**Kick-off memo: mini metal-gear analog servo**

We are to develop a small position servo for radio-controlled models, with metal gears and analog control. Our customer supplies control parts to a large maker of ready-to-run cars and planes, and has to win that place again every year. The maker's models, horns and receivers are already fixed, so the servo must drop into them unchanged. We plan for 50,000 a year.

**What it has to do**
- Stall torque 0.343 N m at 6 V, and 0.115 N m held for minutes at a time.
- Speed 500 degrees a second at 6 V, over 180 degrees of travel. It must not be able to turn far enough to harm itself.
- Bear 34 N sideways at the tip of the output shaft, which is stall on a 10 mm horn.
- Draw at most 5.5 W at 6 V when stalled.

**What it has to fit**
- A mounting cut-out of 27.5 x 13 mm. The servo drops in from above with its lead already attached.
- Two 2 mm screws, 35.3 mm apart on the long centreline, in soft grommets 4.3 mm across.
- Horns with the 25-tooth, 5.9 mm spline and an M3 centre screw.
- A receiver that supplies 4.8 to 6.0 V and sends a pulse of 1 to 2 ms every 20 ms, with 1.5 ms at centre.
- Three receiver pins, 0.64 mm square and 2.54 mm apart, with the supply in the middle.

**Limits**
- At most 38 mm from the underside to the tip of the output.
- It belongs to the 17 g class. With its lead it may weigh 20 g at most.

**Where it lives**
- Outdoors in damp air. Immersion is not required.
- Crashes break gear teeth. The model's owner must be able to change the gears with a small screwdriver and without unsoldering anything.

---

## What the horn asks of a 13 mm slot

The cut-out leaves room for a body of 27 x 12.5 mm. Two load cases size the rest:

- **Stall:** 0.343 N m at the output. The last gear's base radius is 4.79 mm, so its teeth carry 0.343 / 0.00479 = 72 N.
- **Horn load:** 34 N at the shaft tip, 5.8 mm above the middle of the upper bearing. The bearings' middles are 10.4 mm apart. With the tooth force in the same direction, the upper one takes 34 x 16.2 / 10.4 + 71.6 x 6.6 / 10.4 = 98 N.

A brushed motor of 10 x 15 mm fits the width. It gives 2.6 mN m at stall and turns at 19,200 rpm.

## Getting 208:1 into the case

The wheels can be 10.8 mm across, which is 35 teeth of module 0.3. Four stages, 7:35, 10:35, 10:35 and 10:34, make 208:1. At 92% a stage, 72% overall, the output gets 0.0026 x 208 x 0.72 = 0.39 N m, about 0.377 after the losses in bridge and lead, and 0.366 with the series resistor that the power limit calls for.

| Choice | Alternative | Why it loses | Taken |
|---|---|---|---|
| Stages | Three: 5 x 3.5 x 3.4 = 60:1 | 0.12 N m at 78% | Four |
| Gear axes | Each gear on its own, in a row | 5 + 6.3 + 3 x 6.75 + 5.4 = 37 mm long | Gears stacked on two axes, 6.75 mm apart |
| Output support | Plain moulded bore, 5 mm | 98 N x 0.25 x 2.5 mm = 0.06 N m of friction; the spare is about 0.02 | Two ball bearings |
| Spline and output gear | One piece | The 5 mm bearing passes neither the 5.9 spline nor the 10.8 gear | Shaft pressed into the gear |
| Angle sensor | Beside the output, on its own gear | Adds play inside the loop, and the motor has taken the floor | Under the output, on a stem |

The first and third gears run on a fixed pin. The second runs on the output's own stem, which passes through it to the sensor.

## Teeth and pin at stall

The tooth force grows from under 3 N at the first wheel to 7 N at the second, 22 N at the third and 72 N at the output. Brass serves for the first two. The third wheel and output gear are toughened 42CrMo4, like the pinions that the wheels sit on. Their roots are estimated at 215 to 290 MPa at stall, still to be tested, against a yield of 900. Their faces are 1.3 and 2.9 mm wide.

The pinions have a profile shift of +0.5. This thickens their roots and leaves 0.65 mm of steel over a 1.25 mm bore, and 0.47 mm over the second pinion's 1.6 mm bore.

The pin is 1.22 mm thick and spans 7.15 mm. The last mesh bends it with 72 x 5.45 x 1.7 / 7.15 = 93 N mm, or 520 MPa, so it is a hardened one.

## Output shaft, stem and stops

The spline is drawn 25-tooth brass rod. A pressed collar closes the ends of its tooth gaps, and the gear's hub clamps the bearing's inner ring against it.

The stem is 1.5 mm thick in the lower bearing and 1.57 inside the second gear. With horn load and tooth force opposed, that bearing takes about 45 N. At the stem's upper flat this makes 45 x 5.15 / 0.28 mm³, about 830 MPa. Toughened steel would have almost no margin, so the stem is hardened 100Cr6. Its flange stands on the lower inner ring and carries a push on the horn past the second gear.

Flats key gear, shaft, stem and potentiometer to one another. The potentiometer's rotor is 0.015 mm tight on its flat, so the sensor adds no play.

A lug on the output gear meets flats in the top cover at 95 degrees each way. That is beyond the 90 driven and within the potentiometer's 105. At stall the contact takes 74 N on 1.2 mm², or about 60 MPa.

## Three mouldings that hold the centres

A middle case with a deck carries motor, pin, lower bearing and sensor. The top cover opens the gears and the bottom cover opens the board, though the same four screws hold both.

The material is glass-filled PBT. Nylon that swells by 0.5% would widen a 6.75 mm centre distance by 0.03 mm, which these small teeth can hardly spare. Crush ribs take up the tolerance of the pin and lower bearing seats. Beside the wheels the cover's wall thins to 0.65 mm.

| Piece | Material | Process | What it asks of the shape |
|---|---|---|---|
| Top cover, middle case, bottom cover | PBT-GF30 | Injection moulded | 0.6 degree draft; windows above the snap catches |
| First and second wheels | Brass C360 | Turned, broached, hobbed | Serrated hole |
| Third wheel | 42CrMo4 | Turned, broached, hobbed | Same hole |
| Three pinions | 42CrMo4 | Turned, hobbed | Teeth turned down to stubs where the wheel is pressed on |
| Motor pinion | Brass C360 | Turned, hobbed | Bore of the shaft's size, for its knurl |
| Output gear | 42CrMo4 | Turned, milled, broached, hobbed | Lug lies within the tooth outline |
| Spline shaft | Brass C360 | Drawn rod, sawn, turned, milled, broached, tapped | Journal below the spline's roots |
| Collar | Brass C360 | Turned | Plain ring |
| Output stem | 100Cr6 | Headed, hardened, ground | Flange between two ground ends |
| Control board | FR4 | Etched, reflowed in a panel | Holes for the motor's tabs |
| Label | PET | Die cut | Flat recess |

At 50,000 a year, moulds and hobbing both suit.

Bought parts are the motor, a 5 kilohm potentiometer, bearings of 5 x 8 x 2 and 1.5 x 5 x 2, the pin, four 1.2 x 20 screws, and the lead with its grommet and plug.

## Board and lead

The board carries an analog servo chip and a four-transistor bridge. It still needs a 0.2 ohm resistor in series with the motor, which isn't in the model yet. Without it a stalled servo draws 0.92 A x 6 V = 5.52 W, slightly over the limit. The resistor itself will take 0.89 x 0.89 x 0.2 = 0.16 W, and should be rated for 0.5 because it will sit beside a hot motor.

The board is soldered straight onto the motor's two tabs, and three short wires reach the potentiometer.

The lead leaves the end wall through a grommet that ends inside the wall's face. It folds down into a channel 1.2 mm deep. Its cores are 1.1 mm thick, so the servo should still pass the cut-out.

## Building it, and changing a gear

1. Press the lower bearing and pin into the deck. Glue the motor in from below, on a peg that takes its torque.
2. Stand the stem in its bearing, then stack and grease the three compound gears.
3. Press the finished output onto the stem, with the stem backed from below. Fit the top cover.
4. Snap in the potentiometer at mid travel. Solder wires and board, and seat the grommet.
5. Fit the bottom cover, drive the screws from below and stick on the label.

For a gear change the four screws come out and the top cover lifts off. The output comes away with its stem and the second gear, which lifts the third gear off the pin. The pin stays, and so does every soldered joint.

## Check against the brief

- **Stall torque 0.343 N m:** to be tested. With the resistor that the 5.5 W limit needs, it comes to 0.366 at 6 V if the gears reach 72%, and falls short below about 67%.
- **0.115 N m held:** to be tested. It puts about 0.31 x 5.36 = 1.7 W into the motor, whose can is estimated to reach 110 C. The case bears 130, so a hot day eats the margin. If the can gets hotter than that, a motor with more torque per watt is needed.
- **500 degrees a second:** to be tested. 19,200 / 208 x 6 = 554 unloaded, before the drag of gears and grease.
- **180 degrees, no self-harm:** the stops are 190 apart, within the potentiometer's 210. How far a 1 to 2 ms pulse drives it is to be tested, and so is a hit on the stops at full speed.
- **34 N at the shaft tip:** to be tested; the bearings' static ratings need confirming, at 98 N for the upper and 45 N for the lower.
- **5.5 W:** missed as drawn, at 36 / 6.52 = 5.52 W. The 0.2 ohm resistor has to be added, and brings it to 36 / (6.52 + 0.2) = 5.36 W. That is only 0.14 W under the limit and motors vary by more, so the draw is to be measured on a batch of them, cold, and the resistor sized for the thirstiest.
- **Cut-out:** met by the body, 27 x 12.5 mm. Passing it with the lead attached is to be tested, because the fold is sharp.
- **Mounting screws:** met, with holes of 4.3 mm at 35.3. They open through the tab ends.
- **Spline and M3 screw:** met, with 25 teeth on 5.9 mm and an M3 thread 4.5 mm deep. The pin boss stands 0.4 mm above the spline's foot, so whether the maker's horns clear it is to be tested; if not, the boss has to be lowered.
- **Supply and pulses:** to be tested on the board.
- **Receiver pins:** met, with three sockets for 0.64 mm square pins at 2.54 mm, and the red supply core in the middle.
- **Height 38 mm:** met, 33.8.
- **Mass 20 g:** estimated at 17 g plus 1.2 g of wire; to be weighed.
- **Damp air:** to be tested. The case keeps the gear centres, but nothing is sealed, so steel parts and board are exposed. The board needs a coat of lacquer, which has still to be specified.
- **Gear change:** met for the three compound gears and the output gear, but the output, its stem and the second gear are held together by a press fit, so we supply them as one spare. Missed for the motor pinion, which is pressed onto the motor. It is the most lightly loaded gear, so we ask the customer before release: may a broken one mean a new servo? If not, a way to change it without unsoldering the motor has still to be worked out.
- **50,000 a year:** not shown. Eight hobbed gears a servo make 400,000 a year, so cycle times, machines and mould cavities have to be worked out.

Known weak spots: protection in a long stall is missed. There is no thermal cut-out, so a long stall burns the motor. Before release, a circuit has to be worked out that throttles the motor soon enough to save its winding as well as the case, but never below the 0.115 N m that it has to hold; the set point has to be found by test on a stalled servo, which will then pull weakly. The flanks of the third wheel and output gear are near their endurance limit at 0.115 N m and past it at stall. How many stalls they last has to be worked out and, if too few, both gears and the pinions that drive them nitrided. Free play at the horn is estimated at 1.25 degrees.

The model that follows shows the board without its parts. Its notes on the circuit list neither the resistor nor a throttle.

design.py (build123d, millimetres) builds the pieces and their assembly, and ends with product, the parts list, where each made piece names the folder of its shop programs. Its other words: bodies: what moves as one, the first standing still; joins: how the copies of a body hold; joints: a tree, each at 0 in the pose drawn; stops: copies that meet at the end of a range; couples: gears, screws, belts and cables; cables: drawn only; order: each copy with the way it comes from, and how far; show: about six seconds of the product at work; yearly: how many are made in a year; spec: the ratings, loads, sizes and flows of such a product; drives: what moves each axis; tolerances: datums, sizes and fits that matter, by piece. Part 1 of 2:

FILE: design.py
"""Mini 17 g analog servo: three-part moulded case, four metal spur stages, 25-tooth output on two ball bearings."""
import math

from build123d import *


# Case, outside. Heights are from the underside.
LENGTH, WIDTH, CORNER_R, EDGE_R = 27, 12.5, 0.8, 0.25
LOW_SEAM, HIGH_SEAM, SHOULDER, TURRET_TOP, HEIGHT, BOSS_TOP = 6.4, 18.2, 25, 29.2, 29.8, 30.2
DRAFT, SEAM_BREAK, ROOT_BLEND_R = 0.6, 0.1, 0.1
OUTPUT_X, PIN_X = 6.75, 0
BIG_LOBE_R, SMALL_LOBE_R, LOBE_BLEND_R = WIDTH / 2 - 0.01, 3.35, 2.5
DISC_D, BOSS_D, DIMPLE_D, DIMPLE_DEPTH, SHAFT_HOLE_D = 11.5, 2.5, 0.9, 0.08, 6.2
TAB_SPAN, TAB_WIDTH, TAB_THICK, TAB_EDGE_R, TAB_HOLE_D, TAB_HOLE_SPACING = 38, 12.1, 2.2, 0.15, 4.3, 35.3
LABEL_X, LABEL_SIZE, LABEL_R, LABEL_THICK, LABEL_MARGIN, LABEL_RECESS = -8.85, (5.8, 9.5), 0.5, 0.1, 0.1, 0.15

# Case, inside
WALL, FLOOR, INSIDE_R, LOCATING_PLAY, LEAD_IN = 0.9, 0.7, 0.3, 0.1, 0.2
ROOM = (LENGTH - 2 * WALL, WIDTH - 2 * WALL)
TONGUE_THICK, TONGUE_HIGH, TONGUE_TAPER = 0.4, 0.6, 5
DECK_UNDER, DECK_TOP = 17.4, 18.6
WHEEL_WELL_R, PINION_WELL_R, PIN_SEAT_R = 5.6, 2.4, 1.4
SCREW_PLACES = [(sx * 11.9, sy * 4.55) for sx in (1, -1) for sy in (1, -1)]
SCREW_D, SCREW_LENGTH, SCREW_PITCH, SCREW_HEAD_D, SCREW_HEAD_HIGH, SCREW_SEAT = 1.2, 20, 0.4, 2, 0.6, 2.2
SCREW_PILOT_D, SCREW_PILOT_TOP, SCREW_CLEAR_D, COUNTERBORE_D = 0.95, 23, 1.3, 2.2
POST_R, FOOT_POST_R, RIB = 1.35, 1.7, 0.8
SEAT_GRIP, SEAT_PLAY, SEAT_WALL = 0.01, 0.02, 0.7  # pin and lower bearing are tight in the deck; the top cover slips over pin and upper bearing
CRUSH_RIBS, CRUSH_RIB_R, CRUSH = 3, 0.25, 0.03  # the ribs take up the seats' tolerance; the bores carry the load
MOTOR_SLEEVE_END, PINS_MEET = 11, 12
LEDGE_XS, LEDGE_Y, LEDGE_LENGTH, LEDGE_GAP = (-8.5, 8), 5, 1, 0.2
GATE_PAD_X, GATE_PAD_D = -11.6, 1.4

# Gear train, 208 : 1
# The first two wheels are brass, the last two of the pinions' toughened steel (350 HV, yield 900 MPa). At stall their roots bear 290 and 215 MPa;
# at the rated torque their flanks bear 770 and 680 MPa, of the 830 that it endures.
MODULE = 0.3  # the finest hob, for all four stages
PRESSURE_ANGLE, BACKLASH, ROOT_R = 20, 0.01, 0.09
WHEEL_BACKLASH = 0.02  # wheels and output gear are thinned more than the pinions, for the scatter of the moulded centres
MOTOR_TEETH, PINION_TEETH, WHEEL_TEETH, OUTPUT_TEETH = 7, 10, 35, 34
PINION_SHIFT, WHEEL_SHIFT, OUTPUT_SHIFT = 0.5, -0.5, 0
MOTOR_PINION_D, PINION_D, WHEEL_D = 2.92, 3.84, 10.8
MOTOR_X = PIN_X - MODULE * (MOTOR_TEETH + WHEEL_TEETH) / 2
WHEEL_FACE, OUTPUT_FACE = {1: 0.6, 2: 0.8, 3: 1.3}, 2.9
WHEEL_GAP = {1: 0.45, 2: 0.5, 3: 0.3}  # above each wheel; 0.15 or more is left with all floats and tilts taken up
CASE_GAP, GREASE_GAP, OUTPUT_FLOAT = 0.2, 0.05, 0.1  # a grease gap lies at each end of each compound gear
WHEEL_Z = {n: DECK_TOP + CASE_GAP + sum(WHEEL_FACE[k] + WHEEL_GAP[k] for k in range(1, n)) for n in WHEEL_FACE}
OUTPUT_Z = WHEEL_Z[3] + WHEEL_FACE[3] + WHEEL_GAP[3]
PIN_COLLAR_D, PIN_COLLAR_TOP = 2.4, WHEEL_Z[1] - GREASE_GAP
PIN_BOSS_UNDER = OUTPUT_Z + OUTPUT_FACE + CASE_GAP + GREASE_GAP
PINION_LENGTH = {n: above - GREASE_GAP - WHEEL_Z[n] for n, above in ((1, WHEEL_Z[3]), (2, OUTPUT_Z), (3, PIN_BOSS_UNDER))}
PINION_BORE, RUNNING_PLAY = {1: 1.25, 2: 1.6, 3: 1.25}, 0.03
STUB_D, SERRATION_BORE, SERRATION_D, SERRATION_WIDTH = 3.2, 2.7, 3.18, 0.56  # stub teeth, 0.02 tight in the wheel
MOTOR_PINION_LENGTH, MOTOR_PINION_Z = 1.4, 18.7
PIN_D, PIN_LENGTH, PIN_Z = PINION_BORE[1] - RUNNING_PLAY, 14, 15

# Output spline: the 25-tooth, 5.9 mm servo standard, with an M3 horn screw
SPLINE_TEETH, SPLINE_D, SPLINE_ROOT_D, SPLINE_LENGTH = 25, 5.9, 5.3, 4
SPLINE_TIP_LAND, SPLINE_ROOT_LAND, SPLINE_CHAMFER = 0.2, 0.08, (0.35, 0.45)
HORN_THREAD, HORN_PITCH, HORN_THREAD_DEPTH, HORN_DRILL_DEPTH, COUNTERSINK_D = 3, 0.5, 4.5, 6, 3.4
COLLAR_D, CHAMFER = SPLINE_D, 0.15  # the spline is drawn rod, finer than any hob, and a pressed collar ends its gaps

# Output gear, stem, stop and bearings
UPPER_BEARING, LOWER_BEARING = (5, 8, 2), (1.5, 5, 2)  # bore, outside, width: MR85 and 691X, for 100 N and 50 N at stall
RING_WALL, BALL_R, RACEWAY_DEPTH = {UPPER_BEARING: 0.4, LOWER_BEARING: 0.5}, 0.45, 0.15
UPPER_BEARING_Z, LOWER_BEARING_Z, RING_RELIEF = 27, DECK_TOP - LOWER_BEARING[2], 0.1
COLLAR_Z, COLLAR_BORE, JOURNAL_D = UPPER_BEARING_Z + UPPER_BEARING[2], UPPER_BEARING[0] - 0.01, UPPER_BEARING[0] + 0.005
OUTPUT_BORE, HUB_D, HUB_LENGTH = 4, 5.8, UPPER_BEARING_Z - OUTPUT_Z  # the hub clamps inner ring and collar
# One flat clocks the gear to the shaft, one the shaft to the stem, one the stem to the potentiometer: all face the stop lug. Flats are from the axis.
SHANK_D, SHANK_FLAT, SHANK_LENGTH, SPLINE_FOOT = OUTPUT_BORE + 0.02, 1.6, HUB_LENGTH + RING_RELIEF, HEIGHT - OUTPUT_Z
TRAVEL, STOP_ANGLE = 90, 95  # the stops lie beyond what a pulse can command, and within the potentiometer's 105
LUG_WIDTH, LUG_REACH, LUG_ROOT_R, LUG_TOP, TRACK_R = 1.1, 5.3, 1.6, UPPER_BEARING_Z - RING_RELIEF, 5.45  # flat on flat: 74 N at stall on 1.2 mm2, 60 MPa
# The stem stands in the lower bearing on its flange. It is the second gear's axle, and carries a push on the output past that gear.
STEM_D, STEM_AXLE_D, STEM_FLANGE_D, STEM_TIP_D, STEM_TIP = LOWER_BEARING[0] - 0.005, PINION_BORE[2] - RUNNING_PLAY, 2.3, 0.8, 0.5
STEM_Z, STEM_FLANGE_TOP, STEM_TOP = 12, WHEEL_Z[2] - GREASE_GAP, 26.5
STEM_FLAT, STEM_FLAT_LENGTH, STEM_GRIP = 0.5, 3, 0.01

# Motor, potentiometer, board and lead
MOTOR_D, MOTOR_LENGTH, MOTOR_Z, MOTOR_SHAFT_D, GLUE_GAP = 10, 15, 17.9, 1, 0.1
MOTOR_BOSS_D, MOTOR_BOSS, MOTOR_TAIL_D, MOTOR_TAIL = 4, 0.6, 3, 1
MOTOR_TAB_Y, MOTOR_TAB = 3.6, (1, 0.3, 1.3)
MOTOR_KNURL_D = 1.05  # the pinion's bore is the shaft's size, so only the crests bite
MOTOR_KEY_X, MOTOR_KEY_D, MOTOR_PEG_LENGTH = -3.4, 1.2, 0.8  # one hole in the motor's face, for a peg that clocks it and takes its torque
POT_SIZE, POT_HIGH, POT_ROTOR_D, POT_TOP, POT_FLAT_GRIP = 8, 3, 3.4, 14.6, 0.015
POT_ARM_WIDTH, POT_ARM_SLOT, POT_BARB, POT_BARB_LAND, POT_BARB_RAMP, POT_WINDOW = 2, 1, 0.3, 0.1, 25, 0.75
POT_LUG_X, POT_LUG, POT_WIRE_D = -3.2, (0.3, 0.7, 1.2), 0.6
BOARD_X, BOARD_WIDTH, BOARD_THICK, BOARD_R = (-10, 9.9), 10.2, 0.8, 0.8
BOARD_Z = MOTOR_Z - MOTOR_LENGTH - BOARD_THICK
BOARD_TAIL_HOLE_D, BOARD_TAB_HOLE_D, LEAD_HOLE_D, POT_HOLE_D = 3.2, 1.3, 0.7, 0.6
WIRE_PITCH, LEAD_HOLE_X, POT_HOLE_X = 1.6, 8.6, 0
CORE_D, CORE_PITCH = 1.1, 1.15
NOTCH_WIDTH, NOTCH_HIGH, GROMMET_FLANGE, GROMMET_FLANGE_THICK, GROMMET_SQUEEZE = 4.8, 2.2, 0.6, 1, 0.1
CHANNEL_WIDTH, CHANNEL_X = 3.7, LENGTH / 2 - 1.2  # the lead folds down into it, to pass a 27.5 x 13 mounting cut-out
GROMMET_X, LEAD_Z = (LENGTH - WALL) / 2, LOW_SEAM + NOTCH_HIGH / 2
PLUG_SIZE, PLUG_PITCH = (14, 7.9, 2.6), 2.54  # JR three-way socket for 0.64 square pins
PLUG_AT, PLUG_ANGLE = (6.5, 19), 215
COIL_AT, COIL_R, COIL_PITCH, COIL_TURNS = (20, 18.5), 4.3, 1.25, 3.375

UP = (Align.CENTER, Align.CENTER, Align.MIN)
DOWN = (Align.CENTER, Align.CENTER, Align.MAX)


def level(z):
    return Plane.XY.offset(z)


def polar(radius, angle):
    return radius * math.cos(angle), radius * math.sin(angle)


def lean(height):
    """How far a drafted wall moves in over a height."""
    return height * math.tan(math.radians(DRAFT))


def drafted(radius, height):
    """Lower radius, upper radius and height of a cone that narrows to that radius at its top."""
    return radius + lean(height), radius, height


def gear_outline(teeth, shift, tip_d, backlash=BACKLASH):
    """Involute spur gear, with a tooth on +X."""
    pressure, pitch_r = math.radians(PRESSURE_ANGLE), MODULE * teeth / 2
    base_r, root_r, tip_r = pitch_r * math.cos(pressure), pitch_r - MODULE * (1.25 - shift), tip_d / 2
    thickness = MODULE * (math.pi / 2 + 2 * shift * math.tan(pressure)) - backlash

    def half_tooth(radius):
        roll = math.acos(min(base_r / radius, 1))
        return thickness / (2 * pitch_r) + math.tan(pressure) - pressure - math.tan(roll) + roll

    fillet_top = root_r + ROOT_R
    start_r = max(base_r, fillet_top)
    radii = [start_r + (tip_r - start_r) * (k / 4) ** 1.5 for k in range(5)]
    step, neck = 2 * math.pi / teeth, half_tooth(fillet_top)
    foot = neck + ROOT_R / root_r
    with BuildSketch() as gear:
        with BuildLine():
            for middle in (k * step for k in range(teeth)):
                rising = [polar(r, middle - half_tooth(r)) for r in radii]
                falling = [polar(r, middle + half_tooth(r)) for r in reversed(radii)]
                RadiusArc(polar(root_r, middle - foot), polar(fillet_top, middle - neck), ROOT_R)
                if fillet_top < base_r:
                    Line(polar(fillet_top, middle - neck), rising[0])
                    Line(falling[-1], polar(fillet_top, middle + neck))
                Spline(*rising)
                ThreePointArc(rising[-1], polar(tip_r, middle), falling[0])
                Spline(*falling)
                RadiusArc(polar(fillet_top, middle + neck), polar(root_r, middle + foot), ROOT_R)
                ThreePointArc(polar(root_r, middle + foot), polar(root_r, middle + step / 2), polar(root_r, middle + step - foot))
        make_face()
    return gear.sketch


def spline_corners():
    """Corners of the output spline's section."""
    step, tip, root = 2 * math.pi / SPLINE_TEETH, SPLINE_TIP_LAND / SPLINE_D, SPLINE_ROOT_LAND / SPLINE_ROOT_D
    tooth = [(SPLINE_ROOT_D, root - step / 2), (SPLINE_D, -tip), (SPLINE_D, tip), (SPLINE_ROOT_D, step / 2 - root)]
    return [polar(d / 2, k * step + angle) for k in range(SPLINE_TEETH) for d, angle in tooth]


def turret_outline():
    """Two lobes, over the output gear and the last pinion, with hollow blends between them."""
    small, big = Vector(PIN_X, 0), Vector(OUTPUT_X, 0)
    to_small, to_big, span = SMALL_LOBE_R + LOBE_BLEND_R, BIG_LOBE_R + LOBE_BLEND_R, OUTPUT_X - PIN_X
    along = (to_small**2 - to_big**2 + span**2) / (2 * span)
    blends = [small + Vector(along, side * math.sqrt(to_small**2 - along**2)) for side in (1, -1)]
    on_small = [c + (small - c) * (LOBE_BLEND_R / to_small) for c in blends]
    on_big = [c + (big - c) * (LOBE_BLEND_R / to_big) for c in blends]
    with BuildSketch() as turret:
        with BuildLine():
            ThreePointArc(on_small[0], (PIN_X - SMALL_LOBE_R, 0), on_small[1])
            RadiusArc(on_small[1], on_big[1], LOBE_BLEND_R)
            ThreePointArc(on_big[1], (OUTPUT_X + BIG_LOBE_R, 0), on_big[0])
            RadiusArc(on_big[0], on_small[0], LOBE_BLEND_R)
        make_face()
    return turret.sketch


def top_edges(builder):
    return builder.edges().group_by(Axis.Z)[-1]


def bottom_edges(builder):
    return builder.edges().group_by(Axis.Z)[0]


def flatted(d, flat):
    """A circle with one flat, which faces +X."""
    with BuildSketch() as section:
        Circle(d / 2)
        with Locations((flat, 0)):
            Rectangle(d, d, align=(Align.MIN, Align.CENTER), mode=Mode.SUBTRACT)
    return section.sketch


def room(mouth, end, post_r, short=0):
    """The hollow of a case part between two heights, so much short at the lead's end. It leaves a screw post in each corner, and all its corners are round."""
    with BuildSketch() as outline:
        with Locations((-short / 2, 0)):
            Rectangle(ROOM[0] - short, ROOM[1])
        with Locations(*SCREW_PLACES):
            Circle(post_r, mode=Mode.SUBTRACT)
        fillet(outline.vertices(), INSIDE_R + LEAD_IN)
    with BuildPart() as hollow:
        with BuildSketch(level(mouth)):
            add(outline.sketch)
        extrude(amount=end - mouth, taper=DRAFT)
        fillet(top_edges(hollow) if end > mouth else bottom_edges(hollow), INSIDE_R)
    return hollow.part


def ribbed_seat(d):
    """Section of a seat for a pin or bearing of that diameter."""
    with BuildSketch() as seat:
        Circle((d - SEAT_GRIP) / 2)
        with PolarLocations(d / 2 - CRUSH + CRUSH_RIB_R, CRUSH_RIBS):
            Circle(CRUSH_RIB_R, mode=Mode.SUBTRACT)
    return seat.sketch


def top_cover_skin():
    """The top cover's outside, as one solid."""
    with BuildPart() as tabs:
        with BuildSketch(level(HIGH_SEAM)):
            RectangleRounded(TAB_SPAN, TAB_WIDTH, CORNER_R)
        extrude(amount=TAB_THICK, taper=DRAFT)
        with Locations(level(HIGH_SEAM)), GridLocations(TAB_HOLE_SPACING, 0, 2, 1):
            Cone(TAB_HOLE_D / 2, TAB_HOLE_D / 2 + lean(TAB_THICK), TAB_THICK, align=UP, mode=Mode.SUBTRACT)
        fillet(top_edges(tabs), TAB_EDGE_R)
    with BuildPart() as skin:
        with BuildSketch(level(HIGH_SEAM)):
            RectangleRounded(LENGTH, WIDTH, CORNER_R)
        extrude(amount=SHOULDER - HIGH_SEAM, taper=DRAFT)
        fillet(top_edges(skin), EDGE_R)
        # Turret, raised disc over the bearing, and pin boss with its gate dimple
        with BuildSketch(level(HIGH_SEAM)):
            add(turret_outline())
        extrude(amount=TURRET_TOP - HIGH_SEAM, taper=DRAFT)
        fillet(top_edges(skin), EDGE_R)
        for x, d, top in ((OUTPUT_X, DISC_D, HEIGHT), (PIN_X, BOSS_D, BOSS_TOP)):
            with BuildSketch(level(TURRET_TOP)), Locations((x, 0)):
                Circle(d / 2)
            extrude(amount=top - TURRET_TOP, taper=DRAFT)
            fillet(top_edges(skin), EDGE_R)
        turret_roof = skin.faces().filter_by(Plane.XY).filter_by_position(Axis.Z, TURRET_TOP - EDGE_R, TURRET_TOP + EDGE_R)[0]
        fillet(turret_roof.inner_wires()[0].edges(), ROOT_BLEND_R)
        with Locations((PIN_X, 0, BOSS_TOP)):
            Cone(DIMPLE_D / 2 - DIMPLE_DEPTH, DIMPLE_D / 2, DIMPLE_DEPTH, align=DOWN, mode=Mode.SUBTRACT)
        # Label recess
        with BuildSketch(level(SHOULDER)), Locations((LABEL_X, 0)):
            RectangleRounded(*(size + 2 * LABEL_MARGIN for size in LABEL_SIZE), LABEL_R)
        extrude(amount=-LABEL_RECESS, mode=Mode.SUBTRACT)
        add(tabs.part)
    return skin.part


def make_top_cover():
    ceiling, seat_r, track_top = SHOULDER - WALL, (UPPER_BEARING[1] + SEAT_PLAY) / 2, LUG_TOP + CASE_GAP
    pin_r, stop = (PIN_D + SEAT_PLAY) / 2, math.radians(STOP_ANGLE)
    with BuildPart() as cover:
        add(top_cover_skin())
        # Gear room and screw posts
        add(room(HIGH_SEAM, ceiling, POST_R), mode=Mode.SUBTRACT)
        with Locations(level(HIGH_SEAM)), Locations(*SCREW_PLACES):
            Cone(*drafted(SCREW_PILOT_D / 2, SCREW_PILOT_TOP - HIGH_SEAM), align=UP, mode=Mode.SUBTRACT)
            Cone(SCREW_PILOT_D / 2 + LEAD_IN, SCREW_PILOT_D / 2, LEAD_IN, align=UP, mode=Mode.SUBTRACT)
        # Wells for the wheels and the last pinion
        for x, radius, top in ((OUTPUT_X, WHEEL_WELL_R, PIN_BOSS_UNDER), (PIN_X, WHEEL_WELL_R, OUTPUT_Z + CASE_GAP)):
            with Locations((x, 0, HIGH_SEAM)):
                Cone(radius, radius - lean(top - HIGH_SEAM), top - HIGH_SEAM, align=UP, mode=Mode.SUBTRACT)
        with Locations((PIN_X, 0, ceiling)):
            Cone(*drafted(PINION_WELL_R, PIN_BOSS_UNDER - ceiling), align=UP, mode=Mode.SUBTRACT)
        # The lug's track, whose two flat ends are the stops
        with BuildSketch(level(PIN_BOSS_UNDER)):
            with Locations((OUTPUT_X, 0)):
                Circle(TRACK_R)
            with Locations((OUTPUT_X - LUG_WIDTH / 2 / math.sin(stop), 0)):
                Polygon((0, 0), polar(WIDTH, stop), (-WIDTH, 0), polar(WIDTH, -stop), align=None, mode=Mode.SUBTRACT)
        extrude(amount=track_top - PIN_BOSS_UNDER, taper=DRAFT, mode=Mode.SUBTRACT)
        # Bearing seat, whose lip takes a pull on the output, and shaft hole
        with Locations((OUTPUT_X, 0, PIN_BOSS_UNDER)):
            Cylinder(seat_r, COLLAR_Z + OUTPUT_FLOAT - PIN_BOSS_UNDER, align=UP, mode=Mode.SUBTRACT)
            Cone(*drafted(seat_r + CRUSH, track_top - PIN_BOSS_UNDER), align=UP, mode=Mode.SUBTRACT)
            Cone(seat_r + LEAD_IN, seat_r, LEAD_IN, align=UP, mode=Mode.SUBTRACT)
            Cone(*drafted(SHAFT_HOLE_D / 2, HEIGHT - PIN_BOSS_UNDER), align=UP, mode=Mode.SUBTRACT)
        with Locations((OUTPUT_X, 0, track_top)):
            Cone(seat_r + CRUSH, seat_r, LEAD_IN, align=UP, mode=Mode.SUBTRACT)
        # The small lobe is cored out round the pin's seat
        with BuildSketch(level(PIN_BOSS_UNDER)), Locations((PIN_X, 0)):
            Circle(PINION_WELL_R)
            Circle(PIN_SEAT_R, mode=Mode.SUBTRACT)
            Rectangle(WIDTH, WIDTH, align=(Align.MIN, Align.CENTER), mode=Mode.SUBTRACT)
        extrude(amount=TURRET_TOP - WALL - PIN_BOSS_UNDER, taper=DRAFT, mode=Mode.SUBTRACT)
        with Locations((PIN_X, 0, PIN_BOSS_UNDER)):
            Cylinder(pin_r, PIN_Z + PIN_LENGTH + CASE_GAP - PIN_BOSS_UNDER, align=UP, mode=Mode.SUBTRACT)
            Cone(pin_r + LEAD_IN, pin_r, LEAD_IN, align=UP, mode=Mode.SUBTRACT)
    return cover.part


def barb_windows():
    """The way from each of the potentiometer's barbs up through the deck, which lets the mould form its catch."""
    barb_top, arm_face = POT_TOP - POT_HIGH - LOCATING_PLAY, POT_SIZE / 2 + CRUSH
    with BuildPart() as windows:
        with BuildSketch(level(barb_top)), Locations((OUTPUT_X, 0)), GridLocations(2 * arm_face - POT_WINDOW, 0, 2, 1):
            Rectangle(POT_WINDOW, POT_ARM_WIDTH + LEAD_IN)
        extrude(amount=DECK_TOP - barb_top, taper=-DRAFT)
    return windows.part


def make_middle_case():
    rim, seat_r, pocket_r = LOW_SEAM - TONGUE_HIGH, LOWER_BEARING[1] / 2, (MOTOR_D + GLUE_GAP) / 2
    barb_top, arm_face = POT_TOP - POT_HIGH - LOCATING_PLAY, POT_SIZE / 2 + CRUSH
    rib_end = barb_top - POT_BARB_LAND - (POT_BARB + CRUSH) / math.tan(math.radians(POT_BARB_RAMP))
    pot_half = POT_SIZE / 2 - CRUSH - lean(DECK_UNDER - POT_TOP)
    in_wall = [size + 2 * TONGUE_THICK for size in ROOM]
    with BuildPart() as case:
        with BuildSketch(level(LOW_SEAM)):
            RectangleRounded(LENGTH, WIDTH, CORNER_R)
        extrude(amount=HIGH_SEAM - LOW_SEAM, taper=DRAFT)
        chamfer(bottom_edges(case), SEAM_BREAK)
        # The deck rises into the top cover, and a tongue goes down into the bottom cover
        with BuildSketch(level(HIGH_SEAM)):
            Rectangle(*(size - 2 * LOCATING_PLAY for size in ROOM))
            with Locations(*SCREW_PLACES):
                Circle(POST_R + 2 * LEAD_IN, mode=Mode.SUBTRACT)
        extrude(amount=DECK_TOP - HIGH_SEAM, taper=TONGUE_TAPER)
        with BuildSketch(level(LOW_SEAM)):
            RectangleRounded(*in_wall, CORNER_R - TONGUE_THICK)
        extrude(amount=-TONGUE_HIGH, taper=TONGUE_TAPER)
        # Bay and screw posts
        add(room(rim, DECK_UNDER, POST_R), mode=Mode.SUBTRACT)
        # Motor sleeve, the seat of its front boss, and the peg that clocks it
        with BuildSketch(level(DECK_UNDER)):
            with Locations((MOTOR_X, 0)):
                Circle(pocket_r + WALL)
                Rectangle(LENGTH, WIDTH, align=(Align.MAX, Align.CENTER))
            Rectangle(*in_wall, mode=Mode.INTERSECT)
        extrude(amount=MOTOR_SLEEVE_END - DECK_UNDER, taper=DRAFT)
        with Locations((MOTOR_X, 0, MOTOR_SLEEVE_END)):
            Cone(*drafted(pocket_r, MOTOR_Z - MOTOR_SLEEVE_END), align=UP, mode=Mode.SUBTRACT)
            Cone(pocket_r + 2 * LEAD_IN, pocket_r, 2 * LEAD_IN, align=UP, mode=Mode.SUBTRACT)
            Cylinder((MOTOR_BOSS_D + SEAT_GRIP) / 2, DECK_TOP - MOTOR_SLEEVE_END, align=UP, mode=Mode.SUBTRACT)
        with Locations((MOTOR_X + MOTOR_KEY_X, 0, MOTOR_Z)):
            Cylinder((MOTOR_KEY_D - SEAT_PLAY) / 2, MOTOR_PEG_LENGTH, align=DOWN)
        chamfer(case.edges(Select.LAST).group_by(Axis.Z)[0], LEAD_IN)
        # Six ribs grip and key the potentiometer
        with BuildSketch(level(DECK_UNDER)), Locations((OUTPUT_X, 0)):
            with GridLocations(2 * pot_half + RIB, 0, 2, 1):
                Rectangle(RIB, in_wall[1])
            Rectangle(LENGTH, POT_ARM_WIDTH + 2 * POT_ARM_SLOT, mode=Mode.SUBTRACT)
            with GridLocations(0, pot_half + in_wall[1] / 2, 1, 2):
                Rectangle(RIB, in_wall[1] / 2 - pot_half)
        extrude(amount=rib_end - DECK_UNDER, taper=DRAFT)
        with BuildSketch(level(rib_end)), Locations((OUTPUT_X, 0)):
            Rectangle(2 * (pot_half + 2 * LEAD_IN), 2 * (pot_half + 2 * LEAD_IN))
        extrude(amount=4 * LEAD_IN, taper=POT_BARB_RAMP, mode=Mode.SUBTRACT)
        # Two free arms snap in under it
        crest, back = POT_SIZE / 2 - POT_BARB, arm_face + RIB
        arm = [(arm_face, DECK_UNDER), (arm_face, barb_top), (crest, barb_top), (crest, barb_top - POT_BARB_LAND), (arm_face, rib_end),
               (back - lean(DECK_UNDER - rib_end), rib_end), (back, DECK_UNDER)]
        for side in (1, -1):
            with BuildSketch(Plane.XZ):
                Polygon(*[(OUTPUT_X + side * x, z) for x, z in arm], align=None)
            extrude(amount=POT_ARM_WIDTH / 2, both=True)
        # Lower bearing seat
        with Locations((OUTPUT_X, 0, DECK_UNDER)):
            Cylinder(seat_r + SEAT_WALL, DECK_UNDER - POT_TOP, align=DOWN)
        add(barb_windows(), mode=Mode.SUBTRACT)
        with BuildSketch(level(DECK_TOP)), Locations((OUTPUT_X, 0)):
            add(ribbed_seat(LOWER_BEARING[1]))
        extrude(amount=-LOWER_BEARING[2], mode=Mode.SUBTRACT)
        with Locations((OUTPUT_X, 0, DECK_TOP)):
            Cylinder(seat_r - RING_WALL[LOWER_BEARING], DECK_TOP - POT_TOP, align=DOWN, mode=Mode.SUBTRACT)
            Cone(seat_r - 2 * CRUSH, seat_r + LEAD_IN, 2 * LEAD_IN, align=DOWN, mode=Mode.SUBTRACT)
        # Gear pin's seat and thrust collar
        with BuildSketch(level(DECK_UNDER)), Locations((PIN_X, 0)):
            Circle(PIN_D / 2 + SEAT_WALL)
            Rectangle(WALL, PIN_D + 2 * SEAT_WALL, align=(Align.MAX, Align.CENTER))
            with Locations((MOTOR_X - PIN_X, 0)):
                Circle(pocket_r + WALL / 3, mode=Mode.SUBTRACT)
        extrude(amount=PIN_Z - RIB - DECK_UNDER, taper=DRAFT)
        with Locations((PIN_X, 0, PIN_COLLAR_TOP)):
            Cylinder(PIN_COLLAR_D / 2, PIN_COLLAR_TOP - DECK_TOP, align=DOWN)
            Cone(PIN_D / 2 - 2 * CRUSH, PIN_D / 2 + CHAMFER, 2 * CHAMFER, align=DOWN, mode=Mode.SUBTRACT)
        with BuildSketch(level(PIN_Z)), Locations((PIN_X, 0)):
            add(ribbed_seat(PIN_D))
        extrude(amount=PIN_COLLAR_TOP - PIN_Z, mode=Mode.SUBTRACT)
        # Gate pad, screw holes and the lead's notch
        with Locations((GATE_PAD_X, 0, DECK_TOP)):
            Cylinder(GATE_PAD_D / 2, PIN_COLLAR_TOP - DECK_TOP, align=UP)
        with Locations(level(PINS_MEET)), Locations(*SCREW_PLACES):
            Cone(*drafted(SCREW_CLEAR_D / 2, PINS_MEET - rim), align=DOWN, mode=Mode.SUBTRACT)
            Cone(*drafted(SCREW_CLEAR_D / 2, HIGH_SEAM - PINS_MEET), rotation=(180, 0, 0), align=DOWN, mode=Mode.SUBTRACT)
        with Locations((GROMMET_X, 0, LOW_SEAM + NOTCH_HIGH)):
            Box(2 * WALL, NOTCH_WIDTH, NOTCH_HIGH + TONGUE_HIGH, align=DOWN, mode=Mode.SUBTRACT)
    return case.part


def make_bottom_cover():
    ledge = LOW_SEAM - TONGUE_HIGH
    with BuildPart() as cover:
        with BuildSketch(level(LOW_SEAM)):
            RectangleRounded(LENGTH, WIDTH, CORNER_R)
        extrude(amount=-LOW_SEAM, taper=DRAFT)
        fillet(bottom_edges(cover), LEAD_IN)
        # Rebate for the tongue, and the room for the board
        with BuildSketch(level(LOW_SEAM)):
            RectangleRounded(*(size + 2 * (TONGUE_THICK + LOCATING_PLAY) for size in ROOM), CORNER_R - TONGUE_THICK)
        extrude(amount=-TONGUE_HIGH, taper=TONGUE_TAPER, mode=Mode.SUBTRACT)
        add(room(ledge, FLOOR, FOOT_POST_R, ROOM[0] / 2 - CHANNEL_X + RIB), mode=Mode.SUBTRACT)
        # Channel for the lead
        with BuildSketch(level(LOW_SEAM)), Locations((CHANNEL_X, 0)):
            RectangleRounded(CHANNEL_WIDTH, CHANNEL_WIDTH, INSIDE_R, align=(Align.MIN, Align.CENTER))
        extrude(amount=-LOW_SEAM, taper=-DRAFT, mode=Mode.SUBTRACT)
        # Screw holes, counterbored for the heads
        with Locations(*SCREW_PLACES):
            Cylinder(SCREW_CLEAR_D / 2, ledge, align=UP, mode=Mode.SUBTRACT)
            Cylinder(COUNTERBORE_D / 2, SCREW_SEAT, align=UP, mode=Mode.SUBTRACT)
        # Ledges just under the board, which catch it in a knock
        with Locations(*[(x, side * LEDGE_Y, FLOOR) for x in LEDGE_XS for side in (1, -1)]):
            Box(RIB, LEDGE_LENGTH, BOARD_Z - LEDGE_GAP - FLOOR, align=UP)
    return cover.part


def make_label():
    with BuildPart() as label:
        with BuildSketch():
            RectangleRounded(*LABEL_SIZE, LABEL_R)
        extrude(amount=LABEL_THICK)
    return label.part


def make_motor_pinion():
    with BuildPart() as pinion:
        extrude(gear_outline(MOTOR_TEETH, PINION_SHIFT, MOTOR_PINION_D), MOTOR_PINION_LENGTH, dir=(0, 0, 1))
        Hole(MOTOR_SHAFT_D / 2)
    return pinion.part


def serration_outline():
    """The hole in a wheel, with a notch for each stub tooth of its pinion."""
    with BuildSketch() as hole:
        Circle(SERRATION_BORE / 2)
        with PolarLocations(0, PINION_TEETH):
            Rectangle(SERRATION_D, SERRATION_WIDTH, align=(Align.MIN, Align.CENTER))
        Circle(SERRATION_D / 2, mode=Mode.INTERSECT)
    return hole.sketch


def wheel(stage):
    with BuildPart() as part:
        extrude(gear_outline(WHEEL_TEETH, WHEEL_SHIFT, WHEEL_D, WHEEL_BACKLASH), WHEEL_FACE[stage], dir=(0, 0, 1))
        extrude(serration_outline(), WHEEL_FACE[stage], dir=(0, 0, 1), mode=Mode.SUBTRACT)
    return part.part


def pinion_profile(stage):
    """The turned outside of a pinion from its lower end up, as radius and height. The teeth are stubs where the wheel sits."""
    return [(STUB_D / 2 - CHAMFER, 0), (STUB_D / 2, CHAMFER), (STUB_D / 2, WHEEL_FACE[stage]),
            (PINION_D / 2, WHEEL_FACE[stage]), (PINION_D / 2, PINION_LENGTH[stage])]


def pinion(stage):
    profile = pinion_profile(stage)
    with BuildPart() as part:
        with BuildSketch(Plane.XZ):
            Polygon((0, profile[0][1]), *profile, (0, profile[-1][1]), align=None)
        revolve(axis=Axis.Z)
        with BuildSketch():
            Circle(PINION_D)
            add(gear_outline(PINION_TEETH, PINION_SHIFT, PINION_D + BACKLASH), mode=Mode.SUBTRACT)
        extrude(amount=PINION_LENGTH[stage], mode=Mode.SUBTRACT)
        Hole(PINION_BORE[stage] / 2)
    return part.part


def make_first_wheel():
    return wheel(1)


def make_second_wheel():
    return wheel(2)


def make_third_wheel():
    return wheel(3)


def make_first_pinion():
    return pinion(1)


def make_second_pinion():
    return pinion(2)


def make_third_pinion():
    return pinion(3)


def make_output_gear():
    """Two of the teeth that never mesh run on upward as the stop lug."""
    teeth, half_pitch = gear_outline(OUTPUT_TEETH, OUTPUT_SHIFT, WHEEL_D, WHEEL_BACKLASH), 180 / OUTPUT_TEETH
    with BuildPart() as gear:
        with BuildSketch():
            add(teeth, rotation=half_pitch)
        extrude(amount=OUTPUT_FACE, dir=(0, 0, 1))
        with BuildSketch() as lug:
            Circle(HUB_D / 2)
            Rectangle(WHEEL_D, LUG_WIDTH, align=(Align.MIN, Align.CENTER))
            fillet(lug.vertices().filter_by_position(Axis.X, 0, HUB_D), LUG_ROOT_R)
            add(teeth, rotation=half_pitch, mode=Mode.INTERSECT)
            Circle(LUG_REACH, mode=Mode.INTERSECT)
        extrude(amount=LUG_TOP - OUTPUT_Z, dir=(0, 0, 1))
        Cylinder(HUB_D / 2, HUB_LENGTH, align=UP)
        extrude(flatted(OUTPUT_BORE, SHANK_FLAT), HUB_LENGTH, dir=(0, 0, 1), mode=Mode.SUBTRACT)
        with Locations((0, 0, HUB_LENGTH)):
            Cone(SHANK_FLAT, OUTPUT_BORE / 2 + CHAMFER, OUTPUT_BORE / 2 + CHAMFER - SHANK_FLAT, align=DOWN, mode=Mode.SUBTRACT)
    return gear.part


def make_collar():
    with BuildPart() as collar:
        Cylinder(COLLAR_D / 2, HEIGHT - COLLAR_Z, align=UP)
        Hole(COLLAR_BORE / 2)
    return collar.part


def make_spline_shaft():
    tip, core_r = SPLINE_FOOT + SPLINE_LENGTH, (HORN_THREAD - HORN_PITCH) / 2
    with BuildPart() as shaft:
        with BuildSketch(level(SPLINE_FOOT)):
            Polygon(*spline_corners(), align=None)
        extrude(amount=SPLINE_LENGTH)
        with BuildSketch(Plane.XZ):
            face_r = SPLINE_D / 2 - SPLINE_CHAMFER[0]
            Polygon((face_r, tip), (face_r + 2 * SPLINE_CHAMFER[0], tip - 2 * SPLINE_CHAMFER[1]), (SPLINE_D, tip), align=None)
        revolve(axis=Axis.Z, mode=Mode.SUBTRACT)
        # Journal, and the shank that is pressed into the gear
        with Locations((0, 0, SHANK_LENGTH)):
            Cylinder(JOURNAL_D / 2, SPLINE_FOOT - SHANK_LENGTH, align=UP)
        chamfer(bottom_edges(shaft), CHAMFER)
        Cylinder(SHANK_D / 2, SHANK_LENGTH, align=UP)
        chamfer(bottom_edges(shaft), 2 * CHAMFER)
        with Locations((SHANK_FLAT, 0)):
            Box(SHANK_D, SHANK_D, SHANK_LENGTH, align=(Align.MIN, Align.CENTER, Align.MIN), mode=Mode.SUBTRACT)
        # Socket for the stem, and the horn screw's thread
        extrude(flatted(STEM_AXLE_D - STEM_GRIP, STEM_FLAT - STEM_GRIP), tip, dir=(0, 0, 1), mode=Mode.SUBTRACT)
        with Locations((0, 0, tip)):
            Hole(core_r, HORN_DRILL_DEPTH)
            CounterSinkHole(HORN_THREAD / 2, COUNTERSINK_D / 2, HORN_THREAD_DEPTH, 90)
        with Locations((0, 0, tip - HORN_DRILL_DEPTH)):
            Cone(0, core_r, core_r / math.tan(math.radians(59)), align=DOWN, mode=Mode.SUBTRACT)
    return shaft.part


def stem_profile(stock=0):
    """Half section of the stem, as radius and height, with so much grinding stock on its journals, shoulders and points."""
    low, axle, flange, point = STEM_D / 2 + stock, STEM_AXLE_D / 2 + stock, STEM_FLANGE_D / 2, STEM_TIP_D / 2 + stock
    under, over, length = DECK_TOP - STEM_Z - stock, STEM_FLANGE_TOP - STEM_Z + stock, STEM_TOP - STEM_Z
    return [(0, 0), (point, 0), (low, STEM_TIP), (low, under), (flange, under),
            (flange, over), (axle, over), (axle, length - STEM_TIP), (point, length), (0, length)]


def make_output_stem():
    """The points lead both flats in, and the spline shaft stands on the step of the upper one."""
    with BuildPart() as stem:
        with BuildSketch(Plane.XZ):
            Polygon(*stem_profile(), align=None)
        revolve(axis=Axis.Z)
        for z, length in ((0, STEM_FLAT_LENGTH), (OUTPUT_Z - STEM_Z, STEM_TOP - OUTPUT_Z)):
            with Locations((STEM_FLAT, 0, z)):
                Box(STEM_FLANGE_D, STEM_FLANGE_D, length, align=(Align.MIN, Align.CENTER, Align.MIN), mode=Mode.SUBTRACT)
    return stem.part


def make_control_board():
    with BuildPart() as board:
        with BuildSketch():
            with Locations((sum(BOARD_X) / 2, 0)):
                RectangleRounded(BOARD_X[1] - BOARD_X[0], BOARD_WIDTH, BOARD_R)
            with Locations((MOTOR_X, 0)):
                Circle(BOARD_TAIL_HOLE_D / 2, mode=Mode.SUBTRACT)
                with GridLocations(0, 2 * MOTOR_TAB_Y, 1, 2):
                    Circle(BOARD_TAB_HOLE_D / 2, mode=Mode.SUBTRACT)
            for x, d in ((LEAD_HOLE_X, LEAD_HOLE_D), (POT_HOLE_X, POT_HOLE_D)):
                with Locations((x, 0)), GridLocations(0, WIRE_PITCH, 1, 3):
                    Circle(d / 2, mode=Mode.SUBTRACT)
        extrude(amount=BOARD_THICK)
    return board.part


# Bought parts


def inner_ring(size):
    bore, _, width = size
    with BuildPart() as ring:
        Cylinder(bore / 2 + RING_WALL[size], width, align=UP)
        Hole(bore / 2)
        chamfer(ring.edges().filter_by(GeomType.CIRCLE).group_by(SortBy.RADIUS)[0], 0.1)
        with Locations((0, 0, width / 2)):
            Torus(bore / 2 + RING_WALL[size] - RACEWAY_DEPTH + BALL_R, BALL_R, mode=Mode.SUBTRACT)
    return ring.part


def outer_ring(size):
    """With the room of the cage, and of the balls, which run in the inner ring's raceway."""
    bore, outside, width = size
    with BuildPart() as ring:
        Cylinder(outside / 2, width, align=UP)
        chamfer(ring.edges().filter_by(GeomType.CIRCLE), 0.1)
        with Locations((0, 0, 0), (0, 0, width)):
            Cylinder(outside / 2 - RING_WALL[size], 0.4, mode=Mode.SUBTRACT)
        Hole(bore / 2 + RING_WALL[size] + 0.02)
        with Locations((0, 0, width / 2)):
            Torus(bore / 2 + RING_WALL[size] - RACEWAY_DEPTH + BALL_R, BALL_R - 0.01)
    return ring.part


def make_upper_inner_ring():
    return inner_ring(UPPER_BEARING)


def make_upper_outer_ring():
    return outer_ring(UPPER_BEARING)


def make_lower_inner_ring():
    return inner_ring(LOWER_BEARING)


def make_lower_outer_ring():
    return outer_ring(LOWER_BEARING)


def make_gear_pin():
    with BuildPart() as pin:
        Cylinder(PIN_D / 2, PIN_LENGTH, align=UP)
        chamfer(pin.edges().filter_by(GeomType.CIRCLE), 0.1)
    return pin.part


def make_case_screw():
    with BuildPart() as screw:
        Cylinder(SCREW_D / 2, SCREW_LENGTH, align=DOWN)
        chamfer(bottom_edges(screw), 0.25)
        Cylinder(SCREW_HEAD_D / 2, SCREW_HEAD_HIGH, align=UP)
        fillet(top_edges(screw), 0.25)
        with BuildSketch(level(SCREW_HEAD_HIGH)):
            Rectangle(1.3, 0.3)
            Rectangle(0.3, 1.3)
        extrude(amount=-0.45, mode=Mode.SUBTRACT)
    return screw.part


def make_motor_can():
    """Can with its locating hole, two magnets, brush cap, bearing bosses and solder tabs; the front face is at z = 0."""
    can_wall, cap, magnet_bore = 0.5, 1.5, 7.2
    with BuildPart() as can:
        Cylinder(MOTOR_D / 2, MOTOR_LENGTH, align=DOWN)
        fillet(top_edges(can), 0.4)
        Cylinder(MOTOR_BOSS_D / 2, MOTOR_BOSS, align=UP)
        chamfer(top_edges(can), CHAMFER)
        with Locations((MOTOR_KEY_X, 0)):
            Cylinder(MOTOR_KEY_D / 2, can_wall, align=DOWN, mode=Mode.SUBTRACT)
        with Locations((0, 0, -MOTOR_LENGTH)):
            Cylinder(MOTOR_TAIL_D / 2, MOTOR_TAIL, align=DOWN)
            with GridLocations(0, 2 * MOTOR_TAB_Y, 1, 2):
                Box(*MOTOR_TAB, align=DOWN)
            Cylinder(MOTOR_SHAFT_D / 2 + 0.015, MOTOR_LENGTH + MOTOR_BOSS, align=UP, mode=Mode.SUBTRACT)
        with Locations((0, 0, -can_wall)):
            Cylinder(MOTOR_D / 2 - can_wall, MOTOR_LENGTH - can_wall - cap, align=DOWN, mode=Mode.SUBTRACT)
        with BuildSketch(level(-2)):
            Circle(MOTOR_D / 2 - can_wall / 2)
            Circle(magnet_bore / 2, mode=Mode.SUBTRACT)
            Rectangle(3, MOTOR_D, mode=Mode.SUBTRACT)
        extrude(amount=-8)
    return can.part


def make_motor_rotor():
    """Shaft with a knurled end, three wound poles and commutator."""
    pole_d, shaft_top = 6.8, MOTOR_PINION_Z + MOTOR_PINION_LENGTH - MOTOR_Z
    with BuildPart() as rotor:
        with Locations((0, 0, shaft_top)):
            Cylinder(MOTOR_SHAFT_D / 2, shaft_top + MOTOR_LENGTH - 0.1, align=DOWN)
            Cylinder(MOTOR_KNURL_D / 2, MOTOR_PINION_LENGTH, align=DOWN)
        chamfer(top_edges(rotor), 0.1)
        with BuildSketch(level(-2)):
            Circle(pole_d / 2)
            with PolarLocations(2.1, 3):
                Circle(0.8, mode=Mode.SUBTRACT)
                Rectangle(pole_d / 2, 0.8, align=(Align.MIN, Align.CENTER), mode=Mode.SUBTRACT)
        extrude(amount=-8)
        with Locations((0, 0, -0.6)):
            Cylinder(1.1, 12.8, align=DOWN)
    return rotor.part


def make_potentiometer_body():
    with BuildPart() as body:
        with BuildSketch():
            RectangleRounded(POT_SIZE, POT_SIZE, 1)
            Circle(POT_ROTOR_D / 2 + 0.02, mode=Mode.SUBTRACT)
        extrude(amount=POT_HIGH)
        with Locations((0, 0, POT_HIGH / 2)):
            Cylinder(3.2, 0.8, mode=Mode.SUBTRACT)
        with Locations((POT_LUG_X, 0)), GridLocations(0, WIRE_PITCH, 1, 3):
            Box(*POT_LUG, align=DOWN)
    return body.part


def make_potentiometer_rotor():
    """Hollow hub with a funnelled mouth, whose flat is tight on the stem's and leaves no lost motion, and the wiper's disc."""
    top, flat = POT_HIGH - RING_RELIEF, STEM_FLAT - POT_FLAT_GRIP
    with BuildPart() as rotor:
        Cylinder(POT_ROTOR_D / 2, top, align=UP)
        with Locations((0, 0, POT_HIGH / 2)):
            Cylinder(3, 0.7)
        extrude(flatted(STEM_D, flat), top, dir=(0, 0, 1), mode=Mode.SUBTRACT)
        with Locations((0, 0, top)):
            Cone(STEM_TIP_D / 2, STEM_D / 2 + LEAD_IN, STEM_TIP, align=DOWN, mode=Mode.SUBTRACT)
    return rotor.part


def make_grommet():
    """It is fast on the lead. Its waist is squeezed in the notch and ends flush, its flange takes a pull, and its mouth opens down into the channel."""
    waist = (NOTCH_WIDTH + 2 * GROMMET_SQUEEZE, NOTCH_HIGH + 2 * GROMMET_SQUEEZE)
    inside = Plane.YZ.offset(-WALL / 2 - LOCATING_PLAY)
    with BuildPart() as grommet:
        with BuildSketch(inside):
            RectangleRounded(*waist, 0.3)
        extrude(amount=WALL + LOCATING_PLAY / 2)
        with BuildSketch(inside):
            RectangleRounded(NOTCH_WIDTH + 2 * GROMMET_FLANGE, NOTCH_HIGH + 2 * GROMMET_FLANGE, 0.8)
        extrude(amount=-GROMMET_FLANGE_THICK)
        with BuildSketch(Plane.YZ):
            SlotCenterToCenter(2 * CORE_PITCH, CORE_D)
        extrude(amount=WALL + GROMMET_FLANGE_THICK, both=True, mode=Mode.SUBTRACT)
        with Locations((CHANNEL_X - GROMMET_X, 0, CORE_D / 2 + LOCATING_PLAY)):
            Box(2 * WALL, CHANNEL_WIDTH, 2 * NOTCH_HIGH, align=(Align.MIN, Align.CENTER, Align.MAX), mode=Mode.SUBTRACT)
    return grommet.part


def make_plug():
    """The cores enter at x = 0; two chamfered edges key it."""
    length, width, high = PLUG_SIZE
    with BuildPart() as plug:
        Box(length, width, high, align=(Align.MIN, Align.CENTER, Align.MIN))
        chamfer(plug.edges().filter_by(Axis.X).group_by(Axis.Z)[-1], 0.5)
        for x, z, pocket in ((0, high / 2, (6, 1.7, 1.7)), (length, high / 2, (12, 0.9, 0.9)), (length - 5, high, (3, 1.4, 0.8))):
            with Locations((x, 0, z)), GridLocations(0, PLUG_PITCH, 1, 3):
                Box(*pocket, mode=Mode.SUBTRACT)
    return plug.part


def lead_core(k):
    """The way of one core (-1, 0, 1): from the board through the grommet, then coiled on its edge behind the case, to the plug."""
    board_top, on_edge = BOARD_Z + BOARD_THICK, CORE_D / 2 + (1 - k) * CORE_PITCH
    way = [((LEAD_HOLE_X, k * WIRE_PITCH, board_top), (0, 0, 1)),
           ((GROMMET_X - WALL / 2 - GROMMET_FLANGE_THICK, k * CORE_PITCH, LEAD_Z), (1, 0, 0)),
           ((GROMMET_X + 1, k * CORE_PITCH, LEAD_Z), (1, 0, 0)),
           ((17.6 - 0.4 * k, 2.2 + 0.5 * k, LEAD_Z - 0.7 * k), (0.6, 0.8, -0.1 * k)),
           ((22.2, 10, LEAD_Z - 1 - k * CORE_PITCH), (0.4, 0.9, -0.1))]
    for eighth in range(round(8 * COIL_TURNS) + 1):
        angle = eighth * math.pi / 4
        x, y = polar(COIL_R + COIL_PITCH * eighth / 8, angle)
        drop = max(3 - eighth, 0)
        way.append(((COIL_AT[0] + x, COIL_AT[1] + y, on_edge + drop), (-math.sin(angle), math.cos(angle), -0.25 * bool(drop))))
    heading, across = polar(1, math.radians(PLUG_ANGLE)), polar(k * PLUG_PITCH, math.radians(PLUG_ANGLE + 90))
    way.append(((PLUG_AT[0] + across[0], PLUG_AT[1] + across[1], PLUG_SIZE[2] / 2), (*heading, 0)))
    return [["case", list(point), list(direction)] for point, direction in way]


def potentiometer_wire(k):
    lug = [OUTPUT_X + POT_LUG_X, k * WIRE_PITCH, POT_TOP - POT_HIGH - POT_LUG[2]]
    return [["case", lug, [0, 0, -1]], ["case", [POT_HOLE_X, k * WIRE_PITCH, BOARD_Z + BOARD_THICK], [0, 0, -1]]]

if __name__ == "__main__":
    screw = make_case_screw()
    assembly = Compound(children=[
        Location((0, 0, 0)) * make_middle_case(),  # Middle case-1
        Location((0, 0, 0)) * make_top_cover(),  # Top cover-1
        Location((0, 0, 0)) * make_bottom_cover(),  # Bottom cover-1
        Location((LABEL_X, 0, SHOULDER - LABEL_RECESS)) * make_label(),  # Label-1
        *[Location((x, y, SCREW_SEAT), (180, 0, 0)) * screw for x, y in SCREW_PLACES],  # Case screw
        Location((MOTOR_X, 0, MOTOR_Z)) * make_motor_can(),  # Motor can-1
        Location((MOTOR_X, 0, MOTOR_Z)) * make_motor_rotor(),  # Motor rotor-1
        Location((MOTOR_X, 0, MOTOR_PINION_Z)) * make_motor_pinion(),  # Motor pinion-1
        Location((PIN_X, 0, PIN_Z)) * make_gear_pin(),  # Gear pin-1
        Location((PIN_X, 0, WHEEL_Z[1])) * make_first_wheel(),  # First wheel-1
        Location((PIN_X, 0, WHEEL_Z[1])) * make_first_pinion(),  # First pinion-1
        Location((OUTPUT_X, 0, WHEEL_Z[2])) * make_second_wheel(),  # Second wheel-1
        Location((OUTPUT_X, 0, WHEEL_Z[2])) * make_second_pinion(),  # Second pinion-1
        Location((PIN_X, 0, WHEEL_Z[3]), (0, 0, 180)) * make_third_wheel(),  # Third wheel-1
        Location((PIN_X, 0, WHEEL_Z[3]), (0, 0, 180)) * make_third_pinion(),  # Third pinion-1
        Location((OUTPUT_X, 0, OUTPUT_Z)) * make_output_gear(),  # Output gear-1
        Location((OUTPUT_X, 0, OUTPUT_Z)) * make_spline_shaft(),  # Spline shaft-1
        Location((OUTPUT_X, 0, COLLAR_Z)) * make_collar(),  # Collar-1
        Location((OUTPUT_X, 0, STEM_Z)) * make_output_stem(),  # Output stem-1
        Location((OUTPUT_X, 0, UPPER_BEARING_Z)) * make_upper_inner_ring(),  # Upper inner ring-1
        Location((OUTPUT_X, 0, UPPER_BEARING_Z)) * make_upper_outer_ring(),  # Upper outer ring-1
        Location((OUTPUT_X, 0, LOWER_BEARING_Z)) * make_lower_inner_ring(),  # Lower inner ring-1
        Location((OUTPUT_X, 0, LOWER_BEARING_Z)) * make_lower_outer_ring(),  # Lower outer ring-1
        Location((OUTPUT_X, 0, POT_TOP - POT_HIGH)) * make_potentiometer_body(),  # Potentiometer body-1
        Location((OUTPUT_X, 0, POT_TOP - POT_HIGH)) * make_potentiometer_rotor(),  # Potentiometer rotor-1
        Location((0, 0, BOARD_Z)) * make_control_board(),  # Control board-1
        Location((GROMMET_X, 0, LEAD_Z)) * make_grommet(),  # Grommet-1
        Location((*PLUG_AT, 0), (0, 0, PLUG_ANGLE)) * make_plug(),  # Plug-1
    ])

CASE = {"material": "PBT-GF30", "finish": "glossy black plastic"}  # it keeps the gears' centres in damp air, and bears 130 C beside the motor
BRASS = {"material": "brass C360", "finish": "brass"}
STEEL = {"material": "alloy steel 42CrMo4", "finish": "steel"}
MOTOR = "brushed DC motor 10 x 15, 3-pole iron core, plastic end cap, 6 V 0.95 A stall, 19200 rpm, 2.6 mN m stall, 1 mm shaft with its end knurled to 1.05"
POTENTIOMETER = "rotary carbon potentiometer 5k, 210 deg, 8 mm, hollow D rotor"
ABOVE, BELOW = [0, 0, 1], [0, 0, -1]
STALL_TORQUE = 0.343  # N m at 6 V, 3.5 kg cm

product = {
    "name": "Mini 17 g metal-gear analog servo",
    "yearly": 50000,
    "pieces": {
        "Top cover": {"folder": "top_cover", **CASE},
        "Middle case": {"folder": "middle_case", **CASE},
        "Bottom cover": {"folder": "bottom_cover", **CASE},
        "Label": {"folder": "label", "material": "PET", "finish": "#2a2a2e plastic"},
        "Motor pinion": {"folder": "motor_pinion", **BRASS},
        "First wheel": {"folder": "first_wheel", **BRASS},
        "Second wheel": {"folder": "second_wheel", **BRASS},
        "Third wheel": {"folder": "third_wheel", **STEEL},
        "First pinion": {"folder": "first_pinion", **STEEL},
        "Second pinion": {"folder": "second_pinion", **STEEL},
        "Third pinion": {"folder": "third_pinion", **STEEL},
        "Output gear": {"folder": "output_gear", **STEEL},
        "Spline shaft": {"folder": "spline_shaft", **BRASS},
        "Collar": {"folder": "collar", **BRASS},
        "Output stem": {"folder": "output_stem", "material": "bearing steel 100Cr6", "finish": "steel"},
        "Control board": {"folder": "control_board", "material": "FR4", "finish": "green plastic"},
        "Gear pin": {"bought": "hardened and ground precision pin 1.22 x 14", "material": "hardened shaft steel", "finish": "steel"},
        "Case screw": {"bought": "thread-forming micro pan head screw 1.2 x 20, cross recess PH00", "material": "steel", "finish": "zinc steel",
                       "threads": [{"male": True, "d": SCREW_D, "pitch": -SCREW_PITCH, "from": [0, 0, 0], "to": [0, 0, -SCREW_LENGTH]}]},
        "Upper inner ring": {"bought": "ball bearing MR85 5 x 8 x 2", "material": "steel", "finish": "steel", "grams": 0.1},
        "Upper outer ring": {"bought": "ball bearing MR85 5 x 8 x 2", "material": "steel", "finish": "steel", "grams": 0.16},
        "Lower inner ring": {"bought": "ball bearing 691X 1.5 x 5 x 2", "material": "steel", "finish": "steel", "grams": 0.05},
        "Lower outer ring": {"bought": "ball bearing 691X 1.5 x 5 x 2", "material": "steel", "finish": "steel", "grams": 0.12},
        "Motor can": {"bought": MOTOR, "material": "steel", "finish": "zinc steel", "grams": 2.8},
        "Motor rotor": {"bought": MOTOR, "material": "steel", "finish": "copper", "grams": 1.4},
        "Potentiometer body": {"bought": POTENTIOMETER, "material": "PBT-GF30", "finish": "#b5703c plastic", "grams": 0.3},
        "Potentiometer rotor": {"bought": POTENTIOMETER, "material": "acetal (POM)", "finish": "white plastic", "grams": 0.05},
        "Grommet": {"bought": "strain-relief grommet, moulded onto the flat three-core lead", "material": "rubber", "finish": "black rubber"},
        "Plug": {"bought": "JR servo plug, three crimped sockets at 2.54, 6 V 3 A", "material": "PA6", "finish": "black plastic", "grams": 0.4},
    },
    "bodies": {
        "case": ["Middle case-1"],
        # For a gear change the output lifts out with its stem and the second gear; the lower ring and the potentiometer's rotor stay behind
        "output": ["Output gear-1", "Spline shaft-1", "Collar-1", "Output stem-1", "Upper inner ring-1", "Lower inner ring-1", "Potentiometer rotor-1"],
        "third gear": ["Third wheel-1", "Third pinion-1"],
        "second gear": ["Second wheel-1", "Second pinion-1"],
        "first gear": ["First wheel-1", "First pinion-1"],
        "rotor": ["Motor rotor-1", "Motor pinion-1"],
    },
    "joins": [
        ["Label-1", "Top cover-1", "glue"],
        ["Motor can-1", "Middle case-1", "glue"],  # a dab at the sleeve's mouth
        ["Control board-1", "Motor can-1", "solder"],
        ["Potentiometer body-1", "Middle case-1", "snap"],
        ["Gear pin-1", "Middle case-1", "press"],
        ["Lower outer ring-1", "Middle case-1", "press"],
        ["Upper inner ring-1", "Spline shaft-1", "press"],
        ["Spline shaft-1", "Output gear-1", "press"],
        ["Output stem-1", "Spline shaft-1", "press"],
        ["Collar-1", "Spline shaft-1", "press"],
        ["Potentiometer rotor-1", "Output stem-1", "press"],  # on the flat only, by hand
        ["Motor pinion-1", "Motor rotor-1", "press"],
        *[[f"{n} pinion-1", f"{n} wheel-1", "press"] for n in ("First", "Second", "Third")],
    ],
    # The seats and bores that set the gears' centres, and the two press fits that nothing else secures, are held closer than the general bands
    "tolerances": {
        "Middle case": {"features": [
            {"at": [PIN_X, 0, DECK_UNDER], "d": PIN_D - SEAT_GRIP, "size": [-0.005, 0.06]},
            {"at": [OUTPUT_X, 0, DECK_UNDER], "d": LOWER_BEARING[1] - SEAT_GRIP, "size": [-0.025, 0.05]},
            {"at": [MOTOR_X, 0, HIGH_SEAM], "d": MOTOR_BOSS_D + SEAT_GRIP, "size": [-0.03, 0.045]}]},
        "Top cover": {"features": [
            {"at": [PIN_X, 0, UPPER_BEARING_Z], "d": PIN_D + SEAT_PLAY, "size": [-0.02, 0.045]},
            {"at": [OUTPUT_X, 0, COLLAR_Z], "d": UPPER_BEARING[1] + SEAT_PLAY, "size": [-0.02, 0.065]}]},
        **{f"{name} pinion": {"features": [{"at": [0, 0, WHEEL_FACE[n]], "d": PINION_BORE[n], "size": "H9", "position": 0.03}]}
           for n, name in enumerate(("First", "Second", "Third"), 1)},
        "Motor pinion": {"features": [{"at": [0, 0, MOTOR_PINION_LENGTH / 2], "d": MOTOR_SHAFT_D, "size": "H9"}]},
        "Output gear": {"features": [{"at": [-OUTPUT_BORE / 2, 0, OUTPUT_FACE], "size": "JS7"}]},
        "Spline shaft": {"features": [{"at": [-SHANK_D / 2, 0, OUTPUT_FACE], "size": "h6"}]},
    },
    "joints": [
        {"name": "output", "type": "hinge", "on": "case", "moves": "output", "at": [OUTPUT_X, 0, UPPER_BEARING_Z], "axis": ABOVE, "range": [-TRAVEL, TRAVEL]},
        {"name": "third gear", "type": "hinge", "on": "case", "moves": "third gear", "at": [PIN_X, 0, WHEEL_Z[3]], "axis": ABOVE},
        {"name": "second gear", "type": "hinge", "on": "case", "moves": "second gear", "at": [OUTPUT_X, 0, WHEEL_Z[2]], "axis": ABOVE},
        {"name": "first gear", "type": "hinge", "on": "case", "moves": "first gear", "at": [PIN_X, 0, WHEEL_Z[1]], "axis": ABOVE},
        {"name": "rotor", "type": "hinge", "on": "case", "moves": "rotor", "at": [MOTOR_X, 0, MOTOR_Z], "axis": ABOVE},
    ],
    "stops": [{"joint": "output", "at": end, "between": ["Output gear-1", "Top cover-1"]} for end in (-STOP_ANGLE, STOP_ANGLE)],
